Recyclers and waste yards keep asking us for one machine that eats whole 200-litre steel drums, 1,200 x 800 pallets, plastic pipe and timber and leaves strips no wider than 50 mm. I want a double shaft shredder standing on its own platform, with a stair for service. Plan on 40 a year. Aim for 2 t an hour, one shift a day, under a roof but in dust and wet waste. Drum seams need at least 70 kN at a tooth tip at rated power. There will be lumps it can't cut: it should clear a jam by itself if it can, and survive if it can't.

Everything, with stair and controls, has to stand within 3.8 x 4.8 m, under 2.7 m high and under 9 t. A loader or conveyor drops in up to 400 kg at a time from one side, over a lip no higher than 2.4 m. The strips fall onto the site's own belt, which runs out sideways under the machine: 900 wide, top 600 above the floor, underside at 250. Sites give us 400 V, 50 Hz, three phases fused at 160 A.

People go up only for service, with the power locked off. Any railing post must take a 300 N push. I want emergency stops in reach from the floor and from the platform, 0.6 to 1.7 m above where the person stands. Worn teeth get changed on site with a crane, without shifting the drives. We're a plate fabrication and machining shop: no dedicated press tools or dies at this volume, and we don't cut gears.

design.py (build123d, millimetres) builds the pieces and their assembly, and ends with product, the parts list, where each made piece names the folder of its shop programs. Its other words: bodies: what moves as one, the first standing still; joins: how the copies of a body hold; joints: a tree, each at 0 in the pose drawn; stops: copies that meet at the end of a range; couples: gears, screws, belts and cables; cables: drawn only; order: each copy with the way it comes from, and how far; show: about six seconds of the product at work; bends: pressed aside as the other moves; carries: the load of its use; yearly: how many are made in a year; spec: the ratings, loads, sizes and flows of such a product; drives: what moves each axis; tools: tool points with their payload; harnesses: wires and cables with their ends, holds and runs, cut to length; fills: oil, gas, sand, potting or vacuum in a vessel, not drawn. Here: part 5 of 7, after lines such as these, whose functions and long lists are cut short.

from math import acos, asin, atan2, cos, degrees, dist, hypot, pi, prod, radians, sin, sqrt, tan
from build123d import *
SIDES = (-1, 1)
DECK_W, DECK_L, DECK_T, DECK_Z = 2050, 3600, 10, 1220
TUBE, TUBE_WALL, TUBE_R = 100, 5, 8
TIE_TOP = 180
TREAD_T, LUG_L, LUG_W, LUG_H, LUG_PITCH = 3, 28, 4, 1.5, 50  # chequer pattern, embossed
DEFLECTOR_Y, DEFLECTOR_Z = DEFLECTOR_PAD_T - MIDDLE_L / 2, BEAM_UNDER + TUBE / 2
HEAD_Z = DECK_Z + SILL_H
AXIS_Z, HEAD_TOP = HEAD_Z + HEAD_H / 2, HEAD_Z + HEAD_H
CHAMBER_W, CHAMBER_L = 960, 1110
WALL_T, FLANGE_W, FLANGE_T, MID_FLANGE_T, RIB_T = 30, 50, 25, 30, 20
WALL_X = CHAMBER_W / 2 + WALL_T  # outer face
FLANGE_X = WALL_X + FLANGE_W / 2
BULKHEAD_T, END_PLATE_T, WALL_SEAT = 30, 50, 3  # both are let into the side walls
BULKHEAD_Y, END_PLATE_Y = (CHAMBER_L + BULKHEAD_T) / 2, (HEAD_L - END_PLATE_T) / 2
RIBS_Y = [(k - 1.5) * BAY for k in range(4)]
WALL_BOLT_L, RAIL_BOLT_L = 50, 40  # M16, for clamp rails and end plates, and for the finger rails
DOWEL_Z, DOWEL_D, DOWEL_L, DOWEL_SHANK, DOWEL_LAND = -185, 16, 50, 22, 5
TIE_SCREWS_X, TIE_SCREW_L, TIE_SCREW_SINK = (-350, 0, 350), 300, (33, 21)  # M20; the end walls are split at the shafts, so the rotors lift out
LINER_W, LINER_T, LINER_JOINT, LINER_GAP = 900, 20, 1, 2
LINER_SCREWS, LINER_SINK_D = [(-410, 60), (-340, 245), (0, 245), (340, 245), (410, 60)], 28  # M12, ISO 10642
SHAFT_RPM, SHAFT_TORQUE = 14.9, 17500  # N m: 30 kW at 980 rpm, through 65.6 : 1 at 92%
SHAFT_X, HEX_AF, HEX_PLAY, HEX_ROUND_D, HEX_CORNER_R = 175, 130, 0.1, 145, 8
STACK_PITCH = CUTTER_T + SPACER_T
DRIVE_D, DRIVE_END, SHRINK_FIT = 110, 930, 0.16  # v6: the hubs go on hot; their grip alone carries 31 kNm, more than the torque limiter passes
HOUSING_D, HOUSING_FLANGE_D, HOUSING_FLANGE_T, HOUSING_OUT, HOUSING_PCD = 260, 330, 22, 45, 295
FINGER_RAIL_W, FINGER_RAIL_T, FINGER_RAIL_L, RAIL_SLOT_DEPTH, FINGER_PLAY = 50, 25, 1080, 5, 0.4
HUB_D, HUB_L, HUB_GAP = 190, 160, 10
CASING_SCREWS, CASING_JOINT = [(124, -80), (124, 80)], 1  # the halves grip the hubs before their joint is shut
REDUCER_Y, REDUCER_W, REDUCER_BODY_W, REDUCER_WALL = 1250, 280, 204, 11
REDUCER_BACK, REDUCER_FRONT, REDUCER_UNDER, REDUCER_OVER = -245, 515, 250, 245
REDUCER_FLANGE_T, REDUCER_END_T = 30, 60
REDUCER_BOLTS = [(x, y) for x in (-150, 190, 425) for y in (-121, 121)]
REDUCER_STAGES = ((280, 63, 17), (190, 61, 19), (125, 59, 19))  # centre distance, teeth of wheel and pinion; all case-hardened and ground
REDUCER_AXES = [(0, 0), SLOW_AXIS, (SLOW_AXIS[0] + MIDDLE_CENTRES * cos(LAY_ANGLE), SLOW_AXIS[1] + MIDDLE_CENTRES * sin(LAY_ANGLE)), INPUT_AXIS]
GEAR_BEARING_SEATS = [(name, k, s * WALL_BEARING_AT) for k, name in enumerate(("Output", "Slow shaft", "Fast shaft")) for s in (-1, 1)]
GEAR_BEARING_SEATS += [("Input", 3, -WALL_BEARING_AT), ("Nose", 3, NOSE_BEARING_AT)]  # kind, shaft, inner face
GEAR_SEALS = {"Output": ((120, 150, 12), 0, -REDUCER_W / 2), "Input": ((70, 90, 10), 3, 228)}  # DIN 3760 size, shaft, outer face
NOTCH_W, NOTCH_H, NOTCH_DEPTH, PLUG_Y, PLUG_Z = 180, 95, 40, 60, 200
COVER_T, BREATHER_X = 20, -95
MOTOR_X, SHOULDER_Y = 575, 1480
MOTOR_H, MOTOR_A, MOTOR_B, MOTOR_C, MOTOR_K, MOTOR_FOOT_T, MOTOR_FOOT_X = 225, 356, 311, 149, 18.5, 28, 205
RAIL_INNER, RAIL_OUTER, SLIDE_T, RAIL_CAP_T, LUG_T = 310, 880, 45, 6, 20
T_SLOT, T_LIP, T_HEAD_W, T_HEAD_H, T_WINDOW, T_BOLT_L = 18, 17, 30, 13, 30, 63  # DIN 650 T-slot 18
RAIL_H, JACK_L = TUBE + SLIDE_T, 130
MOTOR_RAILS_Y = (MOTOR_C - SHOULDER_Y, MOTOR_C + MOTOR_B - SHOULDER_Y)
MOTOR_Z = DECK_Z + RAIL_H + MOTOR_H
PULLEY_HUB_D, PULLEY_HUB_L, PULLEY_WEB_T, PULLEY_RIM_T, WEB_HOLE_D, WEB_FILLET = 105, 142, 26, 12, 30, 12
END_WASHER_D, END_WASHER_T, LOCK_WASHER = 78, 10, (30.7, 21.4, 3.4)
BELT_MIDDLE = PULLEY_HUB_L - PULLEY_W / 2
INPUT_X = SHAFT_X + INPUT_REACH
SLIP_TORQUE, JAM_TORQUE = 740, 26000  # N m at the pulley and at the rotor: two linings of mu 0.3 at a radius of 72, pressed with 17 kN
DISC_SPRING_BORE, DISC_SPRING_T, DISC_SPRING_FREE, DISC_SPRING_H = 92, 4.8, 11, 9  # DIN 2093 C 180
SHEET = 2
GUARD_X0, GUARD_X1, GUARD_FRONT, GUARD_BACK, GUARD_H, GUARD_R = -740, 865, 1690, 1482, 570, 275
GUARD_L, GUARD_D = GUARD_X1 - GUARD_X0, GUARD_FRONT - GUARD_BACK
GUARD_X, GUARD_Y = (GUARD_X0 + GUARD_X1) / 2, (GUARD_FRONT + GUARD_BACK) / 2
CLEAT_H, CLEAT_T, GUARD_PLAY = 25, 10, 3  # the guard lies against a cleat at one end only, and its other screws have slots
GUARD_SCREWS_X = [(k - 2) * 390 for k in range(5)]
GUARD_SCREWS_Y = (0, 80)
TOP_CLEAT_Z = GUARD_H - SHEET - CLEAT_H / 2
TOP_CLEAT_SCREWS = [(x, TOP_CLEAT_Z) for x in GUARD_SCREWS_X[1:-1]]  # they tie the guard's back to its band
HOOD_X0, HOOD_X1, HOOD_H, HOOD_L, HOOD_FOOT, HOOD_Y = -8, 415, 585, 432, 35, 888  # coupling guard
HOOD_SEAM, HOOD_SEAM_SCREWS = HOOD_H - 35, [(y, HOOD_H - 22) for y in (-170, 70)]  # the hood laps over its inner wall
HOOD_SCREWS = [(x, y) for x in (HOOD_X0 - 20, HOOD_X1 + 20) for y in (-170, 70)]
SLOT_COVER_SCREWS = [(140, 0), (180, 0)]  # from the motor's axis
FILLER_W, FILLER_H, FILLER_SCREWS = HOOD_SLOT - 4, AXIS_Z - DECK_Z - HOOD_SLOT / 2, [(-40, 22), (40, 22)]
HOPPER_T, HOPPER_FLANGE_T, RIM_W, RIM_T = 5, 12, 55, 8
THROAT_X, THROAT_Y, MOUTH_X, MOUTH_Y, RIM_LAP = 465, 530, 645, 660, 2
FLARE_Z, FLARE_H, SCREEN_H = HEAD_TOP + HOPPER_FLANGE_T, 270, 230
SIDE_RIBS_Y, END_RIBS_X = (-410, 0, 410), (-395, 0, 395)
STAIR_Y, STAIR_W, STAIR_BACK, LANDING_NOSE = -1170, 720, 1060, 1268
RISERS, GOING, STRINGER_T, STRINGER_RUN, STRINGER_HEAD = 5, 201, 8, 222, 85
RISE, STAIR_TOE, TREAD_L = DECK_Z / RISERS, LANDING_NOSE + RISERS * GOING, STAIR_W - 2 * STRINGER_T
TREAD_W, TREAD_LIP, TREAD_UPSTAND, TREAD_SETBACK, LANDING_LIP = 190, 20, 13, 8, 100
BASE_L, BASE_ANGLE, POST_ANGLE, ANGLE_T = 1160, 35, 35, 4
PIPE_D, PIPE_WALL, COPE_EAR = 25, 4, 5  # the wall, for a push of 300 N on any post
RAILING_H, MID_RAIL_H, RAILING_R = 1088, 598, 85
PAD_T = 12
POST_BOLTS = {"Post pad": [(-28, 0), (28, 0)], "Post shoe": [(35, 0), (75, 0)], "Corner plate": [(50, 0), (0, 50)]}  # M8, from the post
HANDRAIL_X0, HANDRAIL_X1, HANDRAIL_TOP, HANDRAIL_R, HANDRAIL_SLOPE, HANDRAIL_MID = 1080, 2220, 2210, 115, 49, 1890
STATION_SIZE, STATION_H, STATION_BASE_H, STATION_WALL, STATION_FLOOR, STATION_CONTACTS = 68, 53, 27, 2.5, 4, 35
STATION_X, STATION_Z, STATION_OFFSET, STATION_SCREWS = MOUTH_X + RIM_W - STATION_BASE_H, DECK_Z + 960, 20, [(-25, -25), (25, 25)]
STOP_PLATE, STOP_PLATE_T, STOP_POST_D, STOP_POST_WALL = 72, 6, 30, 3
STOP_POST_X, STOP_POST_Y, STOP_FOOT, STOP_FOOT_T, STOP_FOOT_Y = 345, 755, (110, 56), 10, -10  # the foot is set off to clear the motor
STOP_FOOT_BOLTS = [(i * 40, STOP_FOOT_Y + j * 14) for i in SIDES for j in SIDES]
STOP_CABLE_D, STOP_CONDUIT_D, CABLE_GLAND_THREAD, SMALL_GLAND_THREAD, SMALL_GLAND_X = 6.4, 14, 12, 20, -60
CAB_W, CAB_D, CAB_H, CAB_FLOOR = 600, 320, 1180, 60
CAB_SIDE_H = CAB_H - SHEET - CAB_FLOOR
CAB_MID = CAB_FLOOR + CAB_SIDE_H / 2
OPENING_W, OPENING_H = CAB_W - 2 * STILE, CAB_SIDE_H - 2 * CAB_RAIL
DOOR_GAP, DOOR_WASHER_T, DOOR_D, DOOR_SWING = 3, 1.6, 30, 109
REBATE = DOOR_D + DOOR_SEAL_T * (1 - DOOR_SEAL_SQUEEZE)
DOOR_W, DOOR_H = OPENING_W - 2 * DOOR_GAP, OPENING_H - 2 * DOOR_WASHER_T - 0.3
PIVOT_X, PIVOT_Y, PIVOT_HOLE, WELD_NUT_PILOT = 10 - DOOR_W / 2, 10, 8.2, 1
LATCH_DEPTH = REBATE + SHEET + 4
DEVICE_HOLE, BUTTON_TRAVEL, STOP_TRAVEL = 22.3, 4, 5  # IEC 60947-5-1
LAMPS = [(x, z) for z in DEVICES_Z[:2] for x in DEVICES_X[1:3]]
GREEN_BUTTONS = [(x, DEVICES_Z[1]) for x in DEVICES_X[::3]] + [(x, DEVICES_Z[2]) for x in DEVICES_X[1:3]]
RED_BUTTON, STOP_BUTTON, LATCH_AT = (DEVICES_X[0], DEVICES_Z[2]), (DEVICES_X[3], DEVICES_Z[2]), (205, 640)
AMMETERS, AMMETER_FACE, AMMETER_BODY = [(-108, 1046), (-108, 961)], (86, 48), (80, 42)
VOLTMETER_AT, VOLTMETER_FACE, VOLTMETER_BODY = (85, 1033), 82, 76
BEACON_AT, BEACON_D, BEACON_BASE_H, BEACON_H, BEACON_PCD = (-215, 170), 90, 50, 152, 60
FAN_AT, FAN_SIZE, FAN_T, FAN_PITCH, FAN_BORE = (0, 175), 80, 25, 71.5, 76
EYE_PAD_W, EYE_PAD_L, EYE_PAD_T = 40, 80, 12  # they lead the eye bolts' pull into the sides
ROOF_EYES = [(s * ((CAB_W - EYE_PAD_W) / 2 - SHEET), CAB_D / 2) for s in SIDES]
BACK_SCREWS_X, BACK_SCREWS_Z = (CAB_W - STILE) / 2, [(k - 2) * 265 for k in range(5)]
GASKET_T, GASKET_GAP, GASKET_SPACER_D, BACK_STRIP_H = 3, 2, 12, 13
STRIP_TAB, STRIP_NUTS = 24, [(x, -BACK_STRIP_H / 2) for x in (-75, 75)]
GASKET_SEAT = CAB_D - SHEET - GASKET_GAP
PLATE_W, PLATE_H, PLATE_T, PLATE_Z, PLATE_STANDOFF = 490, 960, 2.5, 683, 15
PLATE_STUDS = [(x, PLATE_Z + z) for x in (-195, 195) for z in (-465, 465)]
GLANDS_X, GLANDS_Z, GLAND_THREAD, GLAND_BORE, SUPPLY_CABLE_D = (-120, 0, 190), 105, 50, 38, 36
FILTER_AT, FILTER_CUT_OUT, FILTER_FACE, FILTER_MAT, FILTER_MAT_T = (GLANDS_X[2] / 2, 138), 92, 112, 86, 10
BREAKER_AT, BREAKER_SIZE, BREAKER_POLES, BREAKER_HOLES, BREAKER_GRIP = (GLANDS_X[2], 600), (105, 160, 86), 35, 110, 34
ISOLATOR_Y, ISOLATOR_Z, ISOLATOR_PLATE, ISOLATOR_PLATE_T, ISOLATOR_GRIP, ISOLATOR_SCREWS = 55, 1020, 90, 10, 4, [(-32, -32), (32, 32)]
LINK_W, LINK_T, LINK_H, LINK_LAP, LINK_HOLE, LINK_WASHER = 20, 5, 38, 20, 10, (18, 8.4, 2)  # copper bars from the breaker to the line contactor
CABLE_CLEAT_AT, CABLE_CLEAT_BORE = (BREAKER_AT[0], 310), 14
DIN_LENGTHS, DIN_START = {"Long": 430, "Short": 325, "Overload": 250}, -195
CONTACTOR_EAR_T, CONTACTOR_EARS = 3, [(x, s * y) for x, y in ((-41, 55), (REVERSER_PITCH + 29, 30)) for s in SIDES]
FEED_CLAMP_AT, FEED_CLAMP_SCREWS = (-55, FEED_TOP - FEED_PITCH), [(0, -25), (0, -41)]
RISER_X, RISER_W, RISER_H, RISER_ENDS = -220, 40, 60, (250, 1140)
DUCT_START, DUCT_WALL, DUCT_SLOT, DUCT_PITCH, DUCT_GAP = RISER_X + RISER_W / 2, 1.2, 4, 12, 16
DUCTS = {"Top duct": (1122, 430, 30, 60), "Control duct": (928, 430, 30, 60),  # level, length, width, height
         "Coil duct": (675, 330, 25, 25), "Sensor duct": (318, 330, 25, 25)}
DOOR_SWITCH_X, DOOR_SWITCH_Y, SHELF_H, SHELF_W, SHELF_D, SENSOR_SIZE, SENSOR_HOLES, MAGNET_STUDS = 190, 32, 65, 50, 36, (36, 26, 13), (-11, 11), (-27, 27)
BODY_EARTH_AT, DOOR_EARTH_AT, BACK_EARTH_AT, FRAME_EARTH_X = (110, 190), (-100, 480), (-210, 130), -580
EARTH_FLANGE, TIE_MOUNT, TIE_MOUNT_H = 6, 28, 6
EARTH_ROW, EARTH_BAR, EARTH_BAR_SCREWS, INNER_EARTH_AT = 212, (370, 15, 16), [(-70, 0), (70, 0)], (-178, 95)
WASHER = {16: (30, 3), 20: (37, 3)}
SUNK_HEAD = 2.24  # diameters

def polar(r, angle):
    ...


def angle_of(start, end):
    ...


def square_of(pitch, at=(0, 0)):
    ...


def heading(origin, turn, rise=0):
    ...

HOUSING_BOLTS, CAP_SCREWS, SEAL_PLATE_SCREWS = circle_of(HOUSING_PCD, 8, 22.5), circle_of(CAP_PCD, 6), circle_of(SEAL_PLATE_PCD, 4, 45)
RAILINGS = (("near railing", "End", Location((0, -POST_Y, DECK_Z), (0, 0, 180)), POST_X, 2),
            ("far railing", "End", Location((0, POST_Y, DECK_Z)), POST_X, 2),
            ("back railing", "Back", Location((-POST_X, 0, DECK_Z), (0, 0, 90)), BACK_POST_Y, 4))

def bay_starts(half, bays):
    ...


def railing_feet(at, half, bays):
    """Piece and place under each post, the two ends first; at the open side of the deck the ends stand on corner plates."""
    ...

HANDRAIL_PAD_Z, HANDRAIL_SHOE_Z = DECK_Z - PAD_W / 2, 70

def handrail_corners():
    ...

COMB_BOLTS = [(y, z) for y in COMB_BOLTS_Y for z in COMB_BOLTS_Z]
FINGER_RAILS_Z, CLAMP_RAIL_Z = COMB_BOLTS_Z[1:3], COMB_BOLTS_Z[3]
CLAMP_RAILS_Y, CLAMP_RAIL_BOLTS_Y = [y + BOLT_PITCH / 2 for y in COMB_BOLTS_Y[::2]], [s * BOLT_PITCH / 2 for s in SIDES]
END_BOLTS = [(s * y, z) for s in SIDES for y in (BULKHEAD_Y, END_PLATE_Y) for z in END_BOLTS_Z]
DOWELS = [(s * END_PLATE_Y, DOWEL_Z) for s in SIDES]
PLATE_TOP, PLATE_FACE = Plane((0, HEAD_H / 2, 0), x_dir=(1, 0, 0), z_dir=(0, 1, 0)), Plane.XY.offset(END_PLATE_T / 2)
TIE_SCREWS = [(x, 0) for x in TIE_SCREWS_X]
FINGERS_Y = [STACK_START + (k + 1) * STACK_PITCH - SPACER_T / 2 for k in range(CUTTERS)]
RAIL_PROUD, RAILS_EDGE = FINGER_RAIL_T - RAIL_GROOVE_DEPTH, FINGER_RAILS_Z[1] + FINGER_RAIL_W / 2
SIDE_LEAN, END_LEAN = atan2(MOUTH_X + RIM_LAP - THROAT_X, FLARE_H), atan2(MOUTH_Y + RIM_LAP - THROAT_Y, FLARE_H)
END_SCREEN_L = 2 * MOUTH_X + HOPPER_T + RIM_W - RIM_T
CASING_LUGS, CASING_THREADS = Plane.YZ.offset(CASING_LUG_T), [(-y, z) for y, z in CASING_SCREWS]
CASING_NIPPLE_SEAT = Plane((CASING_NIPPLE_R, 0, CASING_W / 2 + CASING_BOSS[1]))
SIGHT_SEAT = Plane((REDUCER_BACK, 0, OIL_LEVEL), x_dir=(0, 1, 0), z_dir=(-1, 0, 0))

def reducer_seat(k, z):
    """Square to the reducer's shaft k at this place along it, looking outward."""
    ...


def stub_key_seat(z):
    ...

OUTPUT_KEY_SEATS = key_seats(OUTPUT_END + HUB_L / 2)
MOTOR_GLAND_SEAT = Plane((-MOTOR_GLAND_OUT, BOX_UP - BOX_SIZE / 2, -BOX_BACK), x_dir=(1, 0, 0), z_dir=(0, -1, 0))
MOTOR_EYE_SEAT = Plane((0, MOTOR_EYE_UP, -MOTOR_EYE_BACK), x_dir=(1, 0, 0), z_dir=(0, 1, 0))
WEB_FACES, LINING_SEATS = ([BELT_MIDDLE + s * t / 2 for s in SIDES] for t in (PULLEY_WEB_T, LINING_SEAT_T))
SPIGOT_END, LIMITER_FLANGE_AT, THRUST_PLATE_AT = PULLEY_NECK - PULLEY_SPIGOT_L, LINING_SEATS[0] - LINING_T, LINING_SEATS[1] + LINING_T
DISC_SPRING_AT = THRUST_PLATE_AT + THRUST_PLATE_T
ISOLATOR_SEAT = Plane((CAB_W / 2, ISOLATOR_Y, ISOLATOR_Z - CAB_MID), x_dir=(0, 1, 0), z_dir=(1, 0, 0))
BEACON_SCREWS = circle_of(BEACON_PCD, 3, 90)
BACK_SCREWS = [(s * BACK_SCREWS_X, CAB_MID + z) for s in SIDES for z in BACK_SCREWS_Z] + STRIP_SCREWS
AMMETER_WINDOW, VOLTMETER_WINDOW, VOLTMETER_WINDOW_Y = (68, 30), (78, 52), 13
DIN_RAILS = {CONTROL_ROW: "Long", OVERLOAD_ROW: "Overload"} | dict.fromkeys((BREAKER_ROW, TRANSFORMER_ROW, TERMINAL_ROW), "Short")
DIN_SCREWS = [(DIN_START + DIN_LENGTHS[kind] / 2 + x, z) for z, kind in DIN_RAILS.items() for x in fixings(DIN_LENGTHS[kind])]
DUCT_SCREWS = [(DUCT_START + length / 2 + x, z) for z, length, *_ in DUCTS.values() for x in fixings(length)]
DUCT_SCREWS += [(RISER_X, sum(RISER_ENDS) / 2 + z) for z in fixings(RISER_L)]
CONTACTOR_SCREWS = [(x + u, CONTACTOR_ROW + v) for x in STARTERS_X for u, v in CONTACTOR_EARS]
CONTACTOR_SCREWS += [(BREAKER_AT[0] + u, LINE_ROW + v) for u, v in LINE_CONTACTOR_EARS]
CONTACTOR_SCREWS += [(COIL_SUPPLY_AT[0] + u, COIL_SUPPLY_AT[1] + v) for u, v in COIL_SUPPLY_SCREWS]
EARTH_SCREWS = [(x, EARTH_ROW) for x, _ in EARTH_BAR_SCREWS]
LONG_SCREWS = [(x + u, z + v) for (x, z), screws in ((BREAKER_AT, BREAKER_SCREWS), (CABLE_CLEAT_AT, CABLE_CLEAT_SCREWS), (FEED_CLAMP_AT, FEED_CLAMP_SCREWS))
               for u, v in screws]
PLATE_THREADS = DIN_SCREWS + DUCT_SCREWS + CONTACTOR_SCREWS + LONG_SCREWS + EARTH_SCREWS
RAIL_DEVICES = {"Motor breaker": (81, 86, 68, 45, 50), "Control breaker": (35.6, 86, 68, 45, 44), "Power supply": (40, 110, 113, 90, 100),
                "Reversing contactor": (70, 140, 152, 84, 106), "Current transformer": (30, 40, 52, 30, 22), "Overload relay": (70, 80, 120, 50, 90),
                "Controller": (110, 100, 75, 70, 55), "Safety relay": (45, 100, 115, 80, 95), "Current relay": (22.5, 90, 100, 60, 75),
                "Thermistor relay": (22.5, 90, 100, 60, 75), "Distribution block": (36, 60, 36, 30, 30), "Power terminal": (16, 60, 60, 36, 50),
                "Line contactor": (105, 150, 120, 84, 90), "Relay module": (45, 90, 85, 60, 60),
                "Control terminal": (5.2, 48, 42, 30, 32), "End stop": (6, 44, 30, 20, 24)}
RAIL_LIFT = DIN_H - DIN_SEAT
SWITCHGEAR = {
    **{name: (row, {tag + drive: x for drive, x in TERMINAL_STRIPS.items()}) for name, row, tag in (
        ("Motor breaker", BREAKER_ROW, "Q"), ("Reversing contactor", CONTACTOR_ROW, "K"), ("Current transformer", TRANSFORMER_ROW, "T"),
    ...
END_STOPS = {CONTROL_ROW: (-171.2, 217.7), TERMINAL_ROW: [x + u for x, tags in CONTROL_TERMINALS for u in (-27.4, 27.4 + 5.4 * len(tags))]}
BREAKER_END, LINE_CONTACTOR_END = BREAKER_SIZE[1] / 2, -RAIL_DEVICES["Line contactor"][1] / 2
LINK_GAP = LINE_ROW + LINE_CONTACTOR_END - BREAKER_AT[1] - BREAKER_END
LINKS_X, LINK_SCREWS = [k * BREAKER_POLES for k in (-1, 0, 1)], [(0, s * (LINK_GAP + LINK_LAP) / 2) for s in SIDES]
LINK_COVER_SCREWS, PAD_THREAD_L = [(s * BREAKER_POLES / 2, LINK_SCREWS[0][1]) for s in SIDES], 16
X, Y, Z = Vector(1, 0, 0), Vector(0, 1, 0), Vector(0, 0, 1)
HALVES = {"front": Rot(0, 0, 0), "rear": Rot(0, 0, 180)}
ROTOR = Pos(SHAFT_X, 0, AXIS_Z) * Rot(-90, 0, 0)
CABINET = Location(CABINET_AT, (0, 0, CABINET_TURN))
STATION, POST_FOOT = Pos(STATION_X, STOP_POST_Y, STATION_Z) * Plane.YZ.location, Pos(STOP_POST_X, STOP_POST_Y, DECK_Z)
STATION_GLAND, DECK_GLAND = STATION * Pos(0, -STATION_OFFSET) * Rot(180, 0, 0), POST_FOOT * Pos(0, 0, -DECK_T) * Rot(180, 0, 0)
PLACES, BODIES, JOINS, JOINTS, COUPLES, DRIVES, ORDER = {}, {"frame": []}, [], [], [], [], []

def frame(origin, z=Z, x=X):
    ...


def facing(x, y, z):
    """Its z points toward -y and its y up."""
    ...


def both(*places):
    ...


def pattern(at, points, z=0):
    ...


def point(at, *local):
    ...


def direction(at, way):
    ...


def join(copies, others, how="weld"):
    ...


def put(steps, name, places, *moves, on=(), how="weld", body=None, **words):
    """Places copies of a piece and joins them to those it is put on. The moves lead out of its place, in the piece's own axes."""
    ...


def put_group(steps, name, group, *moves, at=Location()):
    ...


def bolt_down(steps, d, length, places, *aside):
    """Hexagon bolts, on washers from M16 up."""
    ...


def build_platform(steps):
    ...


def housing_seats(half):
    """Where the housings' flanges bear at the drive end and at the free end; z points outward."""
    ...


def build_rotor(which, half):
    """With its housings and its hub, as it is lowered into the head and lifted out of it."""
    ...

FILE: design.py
def build_side_wall(which, half):
    steps, inside = [], half * frame((CHAMBER_W / 2, 0, AXIS_Z), X, Y)
    wall = put(steps, "Side wall", inside)
    flanges = [put(steps, name, half * heading((FLANGE_X, 0, z), 90), -Y * 100, on=wall)
               for name, z in (("Bottom flange", HEAD_Z), ("Middle flange", AXIS_Z - MID_FLANGE_T / 2), ("Top flange", HEAD_TOP - FLANGE_T))]
    for tier, z in enumerate((HEAD_Z + FLANGE_T, AXIS_Z + MID_FLANGE_T / 2)):
        put(steps, "Wall rib", [half * heading((FLANGE_X, y, z), 90) for y in RIBS_Y], -Y * 100, on=wall + flanges[tier] + flanges[tier + 1])
    put(steps, "Finger rail", pattern(inside, [(0, z) for z in FINGER_RAILS_Z], -RAIL_PROUD), -Z * 100)
    put(steps, "Rail bolt", pattern(inside, [(y, z) for y, z in COMB_BOLTS if z in FINGER_RAILS_Z], WALL_T), Z * (RAIL_BOLT_L + 2))
    for name, back in (("Finger", 0), ("Short finger", STACK_PITCH / 2)):
        put(steps, name, [half * facing(SHAFT_X, y - back, AXIS_Z) for y in FINGERS_Y], -X * 300)
    put(steps, "Clamp rail", [inside * Rot(0, 0, turn) * Pos(y, CLAMP_RAIL_Z, -FINGER_RAIL_T) for turn in (180, 0) for y in CLAMP_RAILS_Y], -Z * 120)
    put(steps, "Wall bolt", pattern(inside, [(y, z) for y, z in COMB_BOLTS if z not in FINGER_RAILS_Z], WALL_T), Z * (WALL_BOLT_L + 2))
    return steps


def build_bulkhead(at):
    steps, liner = [], at * Pos(0, 0, -BULKHEAD_T / 2) * Rot(0, 180, 0)
    put(steps, "Bulkhead", at)
    put(steps, "End liner", liner, Z * 50)
    put(steps, "Sunk screw M12x40", pattern(liner, LINER_SCREWS, LINER_T - (LINER_SINK_D - SUNK_HEAD * 12) / 2), Z * 60)
    return steps


def build_head():
    """The lower end walls and the side walls make an open box; the rotors are lowered into it, and the upper end walls close it."""
    steps, plates, outsides = [], both(facing(0, -END_PLATE_Y, AXIS_Z)), both(frame((WALL_X, 0, AXIS_Z), X, Y))
    bulkheads = dict(zip(("near", "far"), both(facing(0, -BULKHEAD_Y, AXIS_Z))))

    def bolt_ends(side):
        put(steps, "Wall bolt", [at for wall in outsides for at in pattern(wall, [(y, z) for y, z in END_BOLTS if side * z > 0])], Z * (WALL_BOLT_L + 2))

    for k, (which, half) in enumerate(HALVES.items()):
        put_group(steps, f"{which} wall", build_side_wall(which, half), *[X * 400] * k, at=half)
        if not k:
            put(steps, "Bearing plate", plates, Z * 200)
            for end, at in bulkheads.items():
                put_group(steps, f"{end} lower bulkhead", build_bulkhead(at * Rot(0, 0, 180)), Z * 600)
        pins = [at * Rot(0, 0, 90) for at in pattern(outsides[k], DOWELS, -DOWEL_L)]  # they set the height; the wall's seats do the rest
        for pin, bearing_plate in zip(pins, ("Bearing plate-1", "Bearing plate-2")[::-SIDES[k]]):
            put(steps, "Diamond pin", pin, Z * 120, on=[bearing_plate], how="press")
    bolt_ends(-1)
    for which, half in HALVES.items():
        put_group(steps, f"{which} rotor", build_rotor(which, half), Z * 700)
    for end, at in bulkheads.items():
        put_group(steps, f"{end} upper bulkhead", build_bulkhead(at), Z * 400)
    put(steps, "Bearing bridge", plates, Y * 400)
    ties = [screw for at in plates for screw in pattern(at * PLATE_TOP.location, TIE_SCREWS, -TIE_SCREW_SINK[1])]
    put(steps, f"Cap screw M20x{TIE_SCREW_L}", ties, Z * (TIE_SCREW_L + 30))
    bolt_ends(1)
    seats = [seat for half in HALVES.values() for seat in housing_seats(half)]
    screws = [seat * heading((*place, HOUSING_FLANGE_T), angle_of((0, 0), place)) for seat in seats for place in HOUSING_BOLTS]
    put(steps, "Cap screw M16x50", screws, Z * 130, X * 30, Z * 250)
    return steps


def hinge(name, body, at, way=Z, on="frame", **words):
    JOINTS.append({"name": name, "type": "hinge", "on": on, "moves": body, "at": point(at), "axis": direction(at, way), **words})


def push_button(name, at, on, travel):
    JOINTS.append({"name": name, "type": "slide", "on": on, "moves": f"{name} button", "at": point(at), "axis": direction(at, -Z), "range": [0, travel]})


def put_unit(steps, parts, *moves):
    """The parts of one bought unit, as (name, place, body), in one step; the moves are in the first part's axes."""
    copies = [put([], name, at, body=body)[0] for name, at, body in parts]
    steps.append({"put": copies, **({"path": [direction(parts[0][1], move) for move in moves]} if moves else {})})
    return copies


NEAR_MOTOR = facing(-MOTOR_X, -SHOULDER_Y, MOTOR_Z)


def build_limiter(at, body):
    """The reducer's pulley on its torque limiter; the nut is set on the bench until the pulley slips at SLIP_TORQUE, and locked."""
    steps = []
    hub = put(steps, "Limiter hub", at, body=body)
    put(steps, "Limiter bush", at * Pos(0, 0, LIMITER_FLANGE_AT), Z * 200, on=hub, how="press", body=body)
    for name, z in (("Limiter lining", LIMITER_FLANGE_AT), ("Reducer pulley", 0), ("Limiter lining", LINING_SEATS[1]),
                    ("Limiter thrust plate", THRUST_PLATE_AT), ("Limiter disc spring", DISC_SPRING_AT), ("Limiter nut", DISC_SPRING_AT + DISC_SPRING_H)):
        put(steps, name, at * Pos(0, 0, z), Z * 200, body=body)
    return steps


def build_drive(steps, which, half):
    reducer, motor = half * Pos(SHAFT_X, -REDUCER_Y, AXIS_Z), half * NEAR_MOTOR
    axes = [reducer * facing(x, 0, z) for x, z in REDUCER_AXES]
    bodies = [f"{which} {body}" for body in ("rotor", "slow gears", "fast gears", "input")]
    group, rotor = [], f"{which} motor"
    turning = zip(("Reducer output", "Reducer slow shaft", "Reducer fast shaft", "Reducer input"), axes, bodies)
    bearings = [(f"{name} bearing", reducer * reducer_seat(k, z).location, None) for name, k, z in GEAR_BEARING_SEATS]
    seals = [(f"{name} seal", reducer * reducer_seat(k, z).location * Rot(180, 0, 0), None) for name, (_, k, z) in GEAR_SEALS.items()]
    shafts = put_unit(group, [("Reducer case", reducer, None), *turning, *bearings, *seals])[1:5]
    put(group, "Sight glass", reducer * SIGHT_SEAT.location, Z * 60)
    put(group, "Breather", reducer * Pos(BREATHER_X, 0, REDUCER_OVER + COVER_T), Z * 60)
    put(group, "Oil plug", [reducer * frame((REDUCER_FRONT - NOTCH_DEPTH, PLUG_Y, s * PLUG_Z), X, Y) for s in SIDES], Z * 80)
    put(group, "Shaft key", [axes[0] * seat.location for seat in OUTPUT_KEY_SEATS], Z * 30, -X * 200, on=shafts[:1], how="press", body=bodies[0])
    put(group, "Pulley key", axes[3] * stub_key_seat(SHOULDER_Y - REDUCER_Y).location, Z * 100, on=shafts[3:], how="press", body=bodies[3])
    hub = put(group, "Coupling hub", half * ROTOR * Pos(0, 0, -DRIVE_END - HUB_GAP) * Rot(180, 0, 0), -Z * 250, on=shafts[:1], how="press", body=bodies[0])
    put_group(steps, f"{which} reducer", group, Z * 700)
    for s, aside in zip(SIDES, ([-Y * 600], [Y * 45, Z * 600])):
        bolt_down(steps, 20, 60, pattern(reducer, [(x, y) for x, y in REDUCER_BOLTS if s * y > 0], REDUCER_FLANGE_T - REDUCER_UNDER), *aside)
    coupling = half * ROTOR * Pos(0, 0, -DRIVE_END - HUB_GAP / 2)
    put(steps, "Coupling chain", coupling, body=bodies[0], in_place="wound")
    casings = list(zip(SIDES, (coupling, coupling * Rot(0, 0, 180))))
    for s, at in casings:
        put(steps, "Coupling casing", at, X * 200, Y * s * 600, on=hub, how="clamp", body=bodies[0])
    for s, at in casings:
        put(steps, "Cap screw M10x30", pattern(at * CASING_LUGS.location, CASING_SCREWS), Z * 200, X * s * 600, body=bodies[0])
        put(steps, "Grease nipple", at * CASING_NIPPLE_SEAT.location, Z * 30, Y * s * 600, body=bodies[0])

    for x in (MOTOR_A / 2 - MOTOR_X, -MOTOR_A / 2 - MOTOR_X):
        put(steps, "T-bolt", [half * Pos(x, y, DECK_Z + RAIL_H - T_LIP) for y in MOTOR_RAILS_Y], X * (T_WINDOW - RAIL_OUTER - x), Z * 600)
    group = []
    case, _, spindle = put_unit(group, [("Motor housing", motor, None), ("Motor cowl", motor, None), ("Motor shaft", motor, rotor)])
    put(group, "Pulley key", motor * stub_key_seat(0).location, Z * 250, on=[spindle], how="press", body=rotor)
    put(group, "Motor eye bolt", motor * MOTOR_EYE_SEAT.location, Z * 60)
    put(group, "Conduit gland", motor * MOTOR_GLAND_SEAT.location, Z * 200)
    put_group(steps, rotor, group, Z * 700)
    for s in SIDES:
        feet = [half * Pos(s * MOTOR_A / 2 - MOTOR_X, y, DECK_Z + RAIL_H + MOTOR_FOOT_T) for y in MOTOR_RAILS_Y]
        put(steps, "Washer M16", feet, Z * 26, X * s * 70)
        put(steps, "Nut M16", [at * Pos(0, 0, WASHER[16][1]) for at in feet], Z * 23, X * s * 70)
    for y in MOTOR_RAILS_Y:  # jack screws and their lock nuts; the motor is slid only with its bolts slack, so that is no joint
        jack = half * frame((0, y, DECK_Z + RAIL_H + MOTOR_FOOT_T / 2), X, Y)
        put(steps, "Nut M16", jack * Pos(0, 0, LUG_T - RAIL_INNER), Y * 600)
        put(steps, f"Bolt M16x{JACK_L}", jack * Pos(0, 0, MOTOR_FOOT_X - MOTOR_X + JACK_L), Z * 100, Y * 600)

    guard, screws = half * facing(GUARD_X, -GUARD_BACK, DECK_Z), [(x, CLEAT_H / 2) for x in GUARD_SCREWS_X]
    group, slot = [], motor * Pos(0, 0, GUARD_BACK - SHOULDER_Y)
    put(group, "Clinch nut", pattern(slot * Rot(180, 0, 0), SLOT_COVER_SCREWS), Z * 20, on=put(group, "Guard back", guard), how="press")
    put_group(steps, f"{which} guard back", group, Z * 6, Y * (CLEAT_H + 1), Z * 400, at=guard)
    bolt_down(steps, 8, 10, pattern(guard, screws, SHEET))
    put(steps, "Slot cover", slot * Pos(0, 0, SHEET), Z * 400)
    put(steps, "Pan screw M6x12", pattern(slot, SLOT_COVER_SCREWS, 2 * SHEET), Z * 400)
    stub = half * facing(INPUT_X, -SHOULDER_Y, AXIS_Z)
    pulleys = put(steps, "Motor pulley", motor, Z * 400, body=rotor)
    put_group(steps, f"{which} torque limiter", build_limiter(stub, bodies[3]), Z * 400, at=stub)
    pulleys.append(f"Reducer pulley-{len(PLACES['Reducer pulley'])}")
    for at, body in ((motor, rotor), (stub, bodies[3])):
        put(steps, "End washer", at * Pos(0, 0, PULLEY_HUB_L), Z * 250, body=body)
        put(steps, "Lock washer", at * Pos(0, 0, PULLEY_HUB_L + END_WASHER_T), Z * 250, body=body)
        put(steps, "Bolt M20x50", at * Pos(0, 0, PULLEY_HUB_L + END_WASHER_T + LOCK_WASHER[2]), Z * 250, body=body)
    # The belt is endless, and is laid over the pulleys with the motor slid in
    belt = put(steps, "Belt", motor * Pos(0, 0, BELT_MIDDLE) * Rot(0, 0, degrees(atan2(AXIS_Z - MOTOR_Z, INPUT_X + MOTOR_X))), in_place="wound")
    group = []
    band = put(group, "Guard band", guard)
    put(group, "Top cleat", guard * Pos(0, TOP_CLEAT_Z, SHEET), -Z * 50, on=band)
    put(group, "Guard front", guard * Pos(0, 0, GUARD_D - SHEET), Z * 50, on=band)
    put_group(steps, f"{which} belt guard", group, Z * 800)
    bolt_down(steps, 8, 10, pattern(guard, screws, GUARD_D))
    bolt_down(steps, 8, 10, [at * Rot(0, 180, 0) for at in pattern(guard, TOP_CLEAT_SCREWS)], Y * 800)
    bolt_down(steps, 8, 10, [half * frame((GUARD_X1, y - GUARD_Y, DECK_Z + CLEAT_H / 2), X, Y) for y in GUARD_SCREWS_Y])
    hood = half * Pos(0, -HOOD_Y, DECK_Z)
    group, filler = [], hood * Pos(SHAFT_X, -HOOD_L / 2 - SHEET)
    put(steps, "Coupling guard filler", filler, Z * 2, -X * 300, Y * 100, Z * 800)
    bolt_down(steps, 8, 10, pattern(filler, FILLER_SCREWS, SHEET), Z * 40, -X * 300, Z * 800)
    wall, seam = put(group, "Coupling guard wall", hood), hood * Plane.YZ.offset(HOOD_X0).location
    put(group, "Coupling guard end", hood * facing(0, -HOOD_L / 2, 0), Z * 50, on=wall)
    put(group, "Clinch nut", pattern(seam, HOOD_SEAM_SCREWS, 2 * SHEET), Z * 20, on=wall, how="press")
    put_group(steps, f"{which} coupling guard wall", group, Z * 800)
    put(steps, "Coupling guard", hood, Z * 60, X * 600)
    bolt_down(steps, 8, 10, pattern(hood, HOOD_SCREWS, SHEET))
    put(steps, "Pan screw M6x12", [at * Rot(0, 180, 0) for at in pattern(seam, HOOD_SEAM_SCREWS)], Z * 30, Y * 300)

    names = [f"{which} shaft", *bodies[1:]]
    for name, body, at in (*zip(names, bodies, axes), (rotor, rotor, motor)):
        hinge(name, body, at)
    for k, (_, wheel, pinion) in enumerate(REDUCER_STAGES):
        COUPLES.append({"follows": names[k + 1], "drive": names[k], "ratio": round(-wheel / pinion, 4), "between": [shafts[k + 1], shafts[k]], "unit": True})
    COUPLES.append({"follows": rotor, "drive": names[3], "between": pulleys, "belt": belt[0]})
    DRIVES.append({"joint": names[0], "by": [case, spindle], "rated": SHAFT_TORQUE, "peak": JAM_TORQUE, "speed": 6 * SHAFT_RPM, "brake": False})


def build_hopper():
    steps, rim_z, flares, rims = [], FLARE_Z + FLARE_H, [], {}
    flange = put(steps, "Hopper flange", Pos(0, 0, FLARE_Z))
    walls = {turn: ("End", THROAT_Y, MOUTH_Y, END_LEAN, END_RIBS_X) if turn % 180 else ("Side", THROAT_X, MOUTH_X, SIDE_LEAN, SIDE_RIBS_Y)
             for turn in (0, 90, 180, 270)}
    for turn, (kind, throat, mouth, lean, ribs) in walls.items():
        at = Rot(0, 0, turn) * frame((throat, 0, FLARE_Z), (cos(lean), 0, -sin(lean)), Y)
        flares += put(steps, f"{kind} flare", at, Vector(0, sin(lean), cos(lean)) * 400, on=flange + flares[-1:])
    join(flares[:1], flares[-1:])
    for flare, (turn, (kind, throat, mouth, lean, ribs)) in zip(flares, walls.items()):
        stays = put(steps, f"{kind} flare rib", [Rot(0, 0, turn) * facing(throat, y + RIM_T / 2, FLARE_Z) for y in ribs], X * 400, on=[flare] + flange)
        rims[turn] = put(steps, f"{kind} rim", Rot(0, 0, turn) * heading((mouth + RIM_W / 2, 0, rim_z), 90), Z * 100, on=[flare] + stays + rims.get(turn - 90, []))
    join(rims[0], rims[270])
    screens, z = [], rim_z + RIM_T
    for turn in (90, 180, 270):  # the side toward the stair stays low
        kind, _, mouth, _, ribs = walls[turn]
        shift = END_SCREEN_L / 2 - MOUTH_X - HOPPER_T if kind == "End" else 0
        at = Pos(shift, 0) * Rot(0, 0, turn) * frame((mouth, 0, z + SCREEN_H / 2), X, Y)
        screens += put(steps, "End screen" if kind == "End" else "Back screen", at, Y * 300, on=rims[turn] + screens[-1:])
        stays = [Rot(0, 0, turn) * heading((mouth + (HOPPER_T + RIM_W) / 2, y, z), 90) for y in ribs]
        stays = put(steps, "Screen rib", stays, Z * 300, on=rims[turn] + screens[-1:])
        if kind == "End":
            stays += put(steps, "Screen post", Pos(MOUTH_X + RIM_W - RIM_T / 2, polar(mouth + RIM_W / 2, turn)[1], z), Z * 300, on=rims[turn] + screens[-1:])
        put(steps, f"{kind} rim", Rot(0, 0, turn) * heading((mouth + RIM_W / 2, 0, z + SCREEN_H), 90), Z * 100, on=screens[-1:] + stays)
    return steps


def build_stair():
    steps, bars, posts, middle = [], [], [], Pos(STAIR_BACK + BASE_L / 2, STAIR_Y)
    for turn in (0, 90, 180, 270):
        name, half = ("Base end", BASE_L / 2) if turn % 180 else ("Base side", TREAD_L / 2)
        bars += put(steps, name, middle * Rot(0, 0, turn) * Pos(0, -half), Z * 100, on=bars[-1:])
    join(bars[:1], bars[-1:])
    put(steps, "Base floor", middle * Pos(0, 0, ANGLE_T), Z * 100, on=bars)
    for s, bar in zip(SIDES, bars[::2]):
        corner = heading((STAIR_BACK, STAIR_Y + s * TREAD_L / 2, (DECK_Z - TREAD_T + BASE_ANGLE) / 2), -45 - 45 * s)
        posts += put(steps, "Stair post", corner * frame((0, 0, 0), Y, Z), X * 100, on=[bar, bars[3]])
    near, across = put(steps, "Stringer", facing(STAIR_BACK, STAIR_Y - TREAD_L / 2, 0), Z * 100, on=[bars[0], posts[0]]), []
    for k in range(RISERS):
        nose = Pos(LANDING_NOSE + k * GOING - TREAD_SETBACK * (k > 0), STAIR_Y, DECK_Z - k * RISE)
        bearer = put(steps, "Tread bearer", nose, X * 400, on=near)
        across += bearer + (put(steps, "Tread", nose, X * 400, on=bearer + near) if k else put(steps, "Landing", nose, Z * 100, on=bearer + near + posts))
    put(steps, "Stringer", facing(STAIR_BACK, STAIR_Y + STAIR_W / 2, 0), -Z * 100, on=[bars[2], posts[1], *across])
    return steps


def fit_handrails(steps):
    for s, which in zip(SIDES, ("near", "far")):
        group, face = [], STAIR_Y + s * STAIR_W / 2
        y = face + s * (PAD_T + PIPE_D / 2)
        rail = put(group, "Handrail", Pos(HANDRAIL_X0, y))
        down = Vector(sin(radians(HANDRAIL_SLOPE)), 0, -cos(radians(HANDRAIL_SLOPE)))
        put(group, "Knee rail", heading((HANDRAIL_X0, y, HANDRAIL_MID), 0, -HANDRAIL_SLOPE), down * 800, Y * 100, on=rail)
        pad, shoe = frame((HANDRAIL_X0, face, HANDRAIL_PAD_Z), Y * s), frame((HANDRAIL_X1, face, HANDRAIL_SHOE_Z), Y * s, -X)
        put(group, "Post pad", pad, -Z * 50, on=rail)
        put(group, "Post shoe", shoe, -Z * 50, on=rail)
        put(group, "Handrail plug", [Pos(HANDRAIL_X0 + x, y, z) for x, z in handrail_corners()[::3]], -Z * 50, on=rail, how="press")
        put_group(steps, f"{which} handrail", group, Y * s * 20, X * 1500)
        bolt_down(steps, 8, 20, pattern(pad, POST_BOLTS["Post pad"], PAD_T) + pattern(shoe, POST_BOLTS["Post shoe"], PAD_T), Z * 100)


def fit_railings(steps):
    for name, kind, at, half, bays in RAILINGS:
        group, xs = [], bay_starts(half, bays)
        hoop = put(group, f"{kind} railing", at)
        posts = put(group, "Railing post", [at * Pos(x, 0, PAD_T) for x in xs[1:]], -Z * 20, Y * 100, on=hoop)
        for x, left, right in zip(xs, hoop + posts, posts + hoop):
            put(group, f"{kind} mid rail", at * Pos(x, 0, MID_RAIL_H), -Z * 700, on=[left, right])
        feet = railing_feet(at, half, bays)
        pads = [put(group, foot, place, -Z * 50, on=[post])[0] for (foot, place), post in zip(feet, hoop + hoop + posts)]
        put(group, f"{kind} toe board", at, -Y * 100, on=pads)
        put_group(steps, name, group, Z * 1300)
        for foot, place in feet:
            off_deck = -(X + Y) * 100 if foot == "Corner plate" else direction(place.inverse() * at, Y * 100)
            bolt_down(steps, 8, 20, pattern(place, POST_BOLTS[foot], PAD_T), off_deck)


def fit_stop_post(steps):
    stand = []
    put(steps, "Small gland", DECK_GLAND, Z * 200)
    post = put(stand, "Stop post", Pos(0, STOP_POST_Y))
    put(stand, "Stop foot", POST_FOOT, -Z * 100, on=post)
    put(stand, "Stop plate", STATION * Pos(0, 0, -STOP_PLATE_T), Z * 100, on=post)
    put_group(steps, "stop post", stand, Z * 40, X * 900)
    for x, y in STOP_FOOT_BOLTS:  # each is brought in past the post
        bolt_down(steps, 8, 20, [POST_FOOT * Pos(x, y, STOP_FOOT_T)], Z * 40 - Y * (y + 25), X * 800)


def fit_deck_stop(steps):
    group, button = [], STATION * Pos(0, 0, STATION_H)
    put_unit(group, [("Station base", STATION, None), ("Station lid", STATION, None), ("Station head", button, "deck stop button")])
    put(group, "Cable gland", STATION_GLAND, Z * 30)
    put_group(steps, "stop station", group, Z * 150, at=STATION)
    put(steps, "Pan screw M4x10", pattern(STATION, STATION_SCREWS, STATION_FLOOR), Z * 150)
    push_button("deck stop", button, "frame", STOP_TRAVEL)


DOOR = CABINET * facing(0, 0, 0)
LATCH = DOOR * Pos(*LATCH_AT)
CABINET_BACK = CABINET * facing(0, CAB_D - SHEET, 0)
PANEL = CABINET_BACK * Pos(0, 0, PLATE_STANDOFF + PLATE_T)
ISOLATOR = CABINET * Pos(0, 0, CAB_MID) * ISOLATOR_SEAT.location
SWITCH_DRIVE_SEAT, MAIN_BREAKER = ISOLATOR * Pos(0, 0, -SHEET), PANEL * Pos(*BREAKER_AT)
DOOR_INSIDE, CABINET_FLOOR = Pos(0, 0, -SHEET) * Rot(0, 180, 0), CABINET * Pos(0, 0, CAB_FLOOR)
DOOR_SWITCH = CABINET_FLOOR * Pos(DOOR_SWITCH_X, DOOR_SWITCH_Y, SHELF_H)
LOOM_X = -185
DOOR_TIES = {f"door tie {k + 1}": DOOR * Pos(LOOM_X, z) * DOOR_INSIDE for k, z in enumerate((400, 560, 690))}
FLOOR_TIES = {f"floor tie {k + 1}": CABINET_FLOOR * heading((x, y, 0), turn)
              for k, (x, y, turn) in enumerate(((RISER_X, 215, 180), (-150, 105, -90), (-60, 150, -90), (130, 130, -90)))}
EARTH_STUDS = {"door": DOOR * Pos(*DOOR_EARTH_AT) * DOOR_INSIDE, "body": CABINET_FLOOR * Pos(*BODY_EARTH_AT), "inner": CABINET_BACK * Pos(*INNER_EARTH_AT),
               "back": CABINET_BACK * Pos(*BACK_EARTH_AT, -SHEET) * Rot(180, 0, 0), "frame": facing(FRAME_EARTH_X, -DECK_L / 2, TIE_TOP - TUBE / 2)}
DEVICES = {}  # tag: piece, copy, place


def put_devices(steps, name, places, *moves, **words):
    """Places electric devices, given by their tags in the circuit."""
    copies = put(steps, name, list(places.values()), *moves, **words)
    DEVICES.update({tag: (name, copy, at) for (tag, at), copy in zip(places.items(), copies)})


def put_earth_stud(steps, tag, on, body=None):
    put_devices(steps, "Earth stud", {tag: EARTH_STUDS[tag]}, Z * 30, on=on, body=body)


def put_earth_nut(steps, tag, *aside, body=None):
    """It is tightened once the lead's ring lug lies under it."""
    put(steps, "Nut M8", EARTH_STUDS[tag] * Pos(0, 0, EARTH_FLANGE + 2), Z * 30, *aside, body=body)

def build_door():
    steps = []
    door = put(steps, "Door", DOOR, body="door")
    magnet, studs = DOOR * Pos(DOOR_SWITCH_X, CAB_FLOOR + SHELF_H + SENSOR_SIZE[2] / 2) * DOOR_INSIDE, [(x, 0) for x in MAGNET_STUDS]
    put(steps, "Magnet stud", pattern(magnet, studs), Z * 60, on=door, body="door")
    put_earth_stud(steps, "door", door, body="door")
    for s in SIDES:
        seat = DOOR * frame((PIVOT_X, CAB_MID + s * (DOOR_H / 2 - SHEET), -PIVOT_Y), -Y * s)
        put(steps, "Weld nut", seat, Z * 10, X * 20, -Y * s * 50, on=door, body="door")
    put_earth_nut(steps, "door", body="door")
    put(steps, "Door magnet", magnet, Z * 60, body="door")
    put(steps, "Nut M6", pattern(magnet, studs, 4), Z * 60, body="door")
    put_devices(steps, "Tie mount", DOOR_TIES, Z * 60, on=door, how="glue", body="door")
    buttons = [*zip(("start", "reset", "front reverse", "rear reverse"), GREEN_BUTTONS), ("stop", RED_BUTTON)]
    for name, (x, z) in (*buttons, ("emergency stop", STOP_BUTTON)):
        at, stop = DOOR * Pos(x, z), (x, z) == STOP_BUTTON
        parts = ("Stop barrel", "Stop head", "Stop contacts") if stop else ("Button barrel", "Red button" if name == "stop" else "Green button", "Contact block")
        barrel, _ = put_unit(steps, [(parts[0], at, "door"), (parts[1], at, f"{name} button")], Z * 60)
        put(steps, "Device nut", at, -Z * 80, body="door")
        put_devices(steps, parts[2], {name.replace(" ", "_"): at}, -Z * 80, on=[barrel], how="snap", body="door")
        push_button(name, at, "door", STOP_TRAVEL if stop else BUTTON_TRAVEL)
    put_devices(steps, "Signal lamp", dict(zip(("HP", "HA", "HF", "HR"), pattern(DOOR, LAMPS))), Z * 80, body="door")
    case, handle = put_unit(steps, [("Latch case", LATCH, "door"), ("Latch handle", LATCH, "latch")], Z * 80)
    put(steps, "Latch nut", LATCH, -Z * 80, body="door")
    put(steps, "Device nut", pattern(DOOR, LAMPS), -Z * 80, body="door")
    for meter, glass, tags, places, y in (("Ammeter", "window", ("PF", "PR"), AMMETERS, 0), ("Voltmeter", "dial", ("PV",), [VOLTMETER_AT], VOLTMETER_WINDOW_Y)):
        for tag, at in zip(tags, pattern(DOOR, places)):
            unit = put_unit(steps, [(meter, at, "door"), (f"{meter} {glass}", at * Pos(0, y, 5), "door")], Z * 120)
            put(steps, f"{meter} clamp", at, -Z * 100, on=unit[:1], how="snap", body="door")
            join(unit[1:], unit[:1], "glue")  # the meter comes with its front bonded in; a dial and its glass are drawn as one
            DEVICES[tag] = meter, unit[0], at
    hinge("door", "door", CABINET * Pos(PIVOT_X, PIVOT_Y, CAB_MID), -Z, range=[0, DOOR_SWING], after={"latch": 90}, holds_by="hand")
    hinge("latch", "latch", LATCH, -Z, "door", range=[0, 90], holds_by=[case, handle])
    return steps


def build_switchgear():
    steps = []
    back = put(steps, "Cabinet back", CABINET_BACK)
    put(steps, "Plate stud", pattern(CABINET_BACK, PLATE_STUDS), Z * 50, on=back)
    for tag in ("back", "inner"):
        put_earth_stud(steps, tag, back)
    put_earth_nut(steps, "inner")
    entries = [FILTER_AT] + [(x, GLANDS_Z) for x in (SMALL_GLAND_X, *GLANDS_X)]
    inlet, small, *glands = [at * Rot(180, 0, 0) for at in pattern(CABINET_BACK, entries, -SHEET)]
    put(steps, "Small gland", small, Z * 50)
    put(steps, "Small gland nut", small, -Z * 50)
    put(steps, "Conduit gland", glands[:2], Z * 50)
    put(steps, "Supply gland", glands[2], Z * 50)
    put(steps, "Gland nut", glands, -Z * 50)
    grille, _ = put_unit(steps, [("Inlet grille", inlet, None), ("Filter mat", inlet * Pos(0, 0, -FILTER_MAT_T), None)], Z * 50)
    join([grille], back, "snap")
    put(steps, "Plate spacer", pattern(CABINET_BACK, PLATE_STUDS), Z * 50)
    group, nuts = [], [at * Rot(180, 0, 0) for at in pattern(PANEL, PLATE_THREADS, -PLATE_T)]
    put(group, "Plate nut", nuts, Z * 20, on=put(group, "Mounting plate", PANEL), how="press")
    put_group(steps, "mounting plate", group, Z * 50, at=PANEL)
    put(steps, "Nut M8", pattern(PANEL, PLATE_STUDS), Z * 50)
    rails = {z: put(steps, f"{kind} DIN rail", PANEL * Pos(DIN_START + DIN_LENGTHS[kind] / 2, z), Z * 50) for z, kind in DIN_RAILS.items()}
    for name, (z, *_) in DUCTS.items():
        put(steps, name, PANEL * Pos(DUCT_START, z), Z * 100)
    put(steps, "Riser duct", PANEL * heading((RISER_X, RISER_ENDS[0], 0), 90), Z * 100)
    put(steps, "Pan screw M5x8", pattern(PANEL, DIN_SCREWS + DUCT_SCREWS, 1), Z * 100)
    put_devices(steps, "Main breaker", {"Q": MAIN_BREAKER}, Z * 100)
    put(steps, "Cable cleat", PANEL * Pos(*CABLE_CLEAT_AT), Z * 100)
    put(steps, "Feed clamp", PANEL * Pos(*FEED_CLAMP_AT), Z * 100)
    put(steps, "Pan screw M5x40", pattern(PANEL, LONG_SCREWS, BREAKER_GRIP), Z * 150)
    for name, (z, tags) in SWITCHGEAR.items():
        for tag, x in tags.items():
            put_devices(steps, name, {tag: PANEL * Pos(x, z, RAIL_LIFT * (name in RAIL_DEVICES))}, Z * 200, on=rails.get(z, ()), how="snap")
    put(steps, "Pan screw M5x8", pattern(PANEL, CONTACTOR_SCREWS, CONTACTOR_EAR_T), Z * 200)
    put(steps, "Pan screw M5x25", pattern(PANEL, EARTH_SCREWS, EARTH_BAR[2]), Z * 200)
    gap = MAIN_BREAKER * Pos(0, BREAKER_END + LINK_GAP / 2)
    bars = pattern(gap, [(x, 0) for x in LINKS_X], LINK_H)
    put(steps, "Link bar", bars, Z * 200)
    for name, z in (("Link washer", LINK_T), ("Cap screw M8x20", LINK_T + LINK_WASHER[2])):
        put(steps, name, [at for bar in bars for at in pattern(bar, LINK_SCREWS, z)], Z * 200)
    put(steps, "Link cover", gap, Z * 200)
    put(steps, "Pan screw M4x10", pattern(gap, LINK_COVER_SCREWS, BREAKER_SIZE[2] + SHEET), Z * 200)
    for z, xs in END_STOPS.items():
        put(steps, "End stop", pattern(PANEL, [(x, z) for x in xs], RAIL_LIFT), Z * 200, on=rails[z], how="snap")
    return steps


def build_cabinet():
    steps, middle, roof_top = [], CABINET * Pos(0, 0, CAB_MID), CABINET * Pos(0, 0, CAB_H)
    floor = put(steps, "Cabinet floor", CABINET * Pos(0, CAB_D / 2, CAB_FLOOR - SHEET))
    put(steps, "Switch shelf", DOOR_SWITCH * Pos(0, 0, -SHELF_H), Z * 80, on=floor)
    put_earth_stud(steps, "body", floor)
    corners = [(-CAB_W / 2, 0, 0), (CAB_W / 2, 0, 0), (CAB_W / 2, CAB_D, 0), (-CAB_W / 2, CAB_D, 0)]
    for k, corner in enumerate(corners):
        at = CABINET * heading(corner, 90 * k)
        put(steps, "Cabinet sole", at, -Z * 80, on=put(steps, "Cabinet foot", at, -Z * 80, on=floor))
    turned_over = [middle, middle * Rot(0, 180, 0)]
    sides = [put(steps, name, at, X * 100, on=floor)[0] for name, at in zip(("Cabinet switch side", "Cabinet side"), turned_over)]
    rails = [put(steps, name, at * Pos(0, 0, OPENING_H / 2), -Y * 100, on=sides)[0] for name, at in zip(("Cabinet rail", "Cabinet sill"), turned_over)]
    join(rails[1:], floor)
    pads = [put(steps, "Eye pad", at, Z * 100, on=[side])[0] for side, at in zip(sides[::-1], pattern(roof_top, ROOF_EYES, -SHEET - EYE_PAD_T))]
    roof = put(steps, "Cabinet roof", roof_top * Pos(0, 0, -SHEET), Z * 100, on=sides + rails[:1] + pads)
    seats = [at * facing(0, GASKET_SEAT, (CAB_SIDE_H - BACK_STRIP_H) / 2) for at in turned_over]
    strips = [put(steps, "Back strip", seat, -Z * 50, on=[end])[0] for seat, end in zip(seats, roof + floor)]
    for side, at, strip, seat in zip(sides, turned_over, strips, seats):
        put(steps, "Clinch nut", pattern(seat, STRIP_NUTS, SHEET), Z * 10, -Y * 60, -Z * 50, on=[strip], how="press")
        nuts = [at * facing(BACK_SCREWS_X, GASKET_SEAT - SHEET, z) for z in BACK_SCREWS_Z]
        put(steps, "Clinch nut", nuts, Z * 10, -X * 60, -Z * 50, on=[side], how="press")
    put_unit(steps, [("Switch drive case", SWITCH_DRIVE_SEAT, None), ("Switch drive rotor", SWITCH_DRIVE_SEAT, "main switch")], X * 80, -Z * 100, X * 400)
    handle = put_unit(steps, [("Main switch plate", ISOLATOR, None), ("Main switch handle", ISOLATOR, "main switch")], Z * 150)
    put(steps, "Pan screw M6x16", pattern(ISOLATOR, ISOLATOR_SCREWS, ISOLATOR_GRIP), Z * 80)
    put_earth_nut(steps, "body", Y * 400)
    put(steps, "Door switch", DOOR_SWITCH, -Y * 100)
    put(steps, "Pan screw M4x20", pattern(DOOR_SWITCH, [(x, 0) for x in SENSOR_HOLES], SENSOR_SIZE[2]), Z * 30, -Y * 100)
    put(steps, "Nut M4", [at * DOOR_INSIDE for at in pattern(DOOR_SWITCH, [(x, 0) for x in SENSOR_HOLES])], Z * 7, -Y * 100)
    for tag, at in FLOOR_TIES.items():
        put_devices(steps, "Tie mount", {tag: at}, Z * 100, direction(at.inverse() * CABINET, Y * 400), on=floor, how="glue")
    put(steps, "Door seal", CABINET * facing(0, REBATE, CAB_MID), Z * 80, on=sides + rails, how="glue")
    put_group(steps, "door", build_door(), Z * 150, at=DOOR)
    edges = [CABINET * frame((PIVOT_X, PIVOT_Y, CAB_MID + s * DOOR_H / 2), Z * s, Y) for s in SIDES]
    put(steps, "Door washer", edges, -X * 50, body="door")
    for s, at in zip(SIDES, edges):
        put(steps, "Door pivot", at, Z * 14, -Y * s * 60, X * 400, body="door")
    put(steps, "Latch cam", LATCH, -Z * 350, body="latch")
    put(steps, "Pan screw M5x8", LATCH * Pos(0, 0, -LATCH_DEPTH) * Rot(180, 0, 0), Z * 350, body="latch")
    beacon, under = roof_top * Pos(*BEACON_AT), Pos(0, 0, -SHEET) * Rot(0, 180, 0)
    put_unit(steps, [("Beacon base", beacon, None), ("Beacon dome", beacon, None)], Z * 50)
    put(steps, "Pan screw M4x10", [at * under for at in pattern(beacon, BEACON_SCREWS)], Z * 30, Y * 250)
    fan = roof_top * Pos(*FAN_AT)
    put(steps, "Fan grille", fan, Z * 200)
    put(steps, "Pan screw M4x35", pattern(fan, square_of(FAN_PITCH), 3), Z * 250)
    put(steps, "Fan", fan * Pos(0, 0, -SHEET), -Z * 60, Y * 250)
    put(steps, "Nut M4", [at * under for at in pattern(fan, square_of(FAN_PITCH), -FAN_T)], Z * 20, Y * 250)
    put(steps, "Cabinet eye bolt", [at * Rot(0, 0, 90) for at in pattern(roof_top, ROOF_EYES)], Z * 200)
    put(steps, "Back gasket", CABINET_BACK * Pos(0, 0, GASKET_GAP), -Z * 50, on=sides + strips, how="glue")
    put(steps, "Gasket spacer", pattern(CABINET_BACK, BACK_SCREWS), -Z * 50)
    put_group(steps, "switchgear", build_switchgear(), Y * 300, at=CABINET)
    put(steps, "Pan screw M6x12", [at * Rot(180, 0, 0) for at in pattern(CABINET_BACK, BACK_SCREWS, -SHEET)], Z * 80)
    hinge("main switch", "main switch", ISOLATOR, range=[0, 90], holds_by=handle)
    return steps


build_platform(ORDER)
put(ORDER, "Deflector", both(Pos(0, DEFLECTOR_Y, DEFLECTOR_Z)), Y * 100, Z * 800)
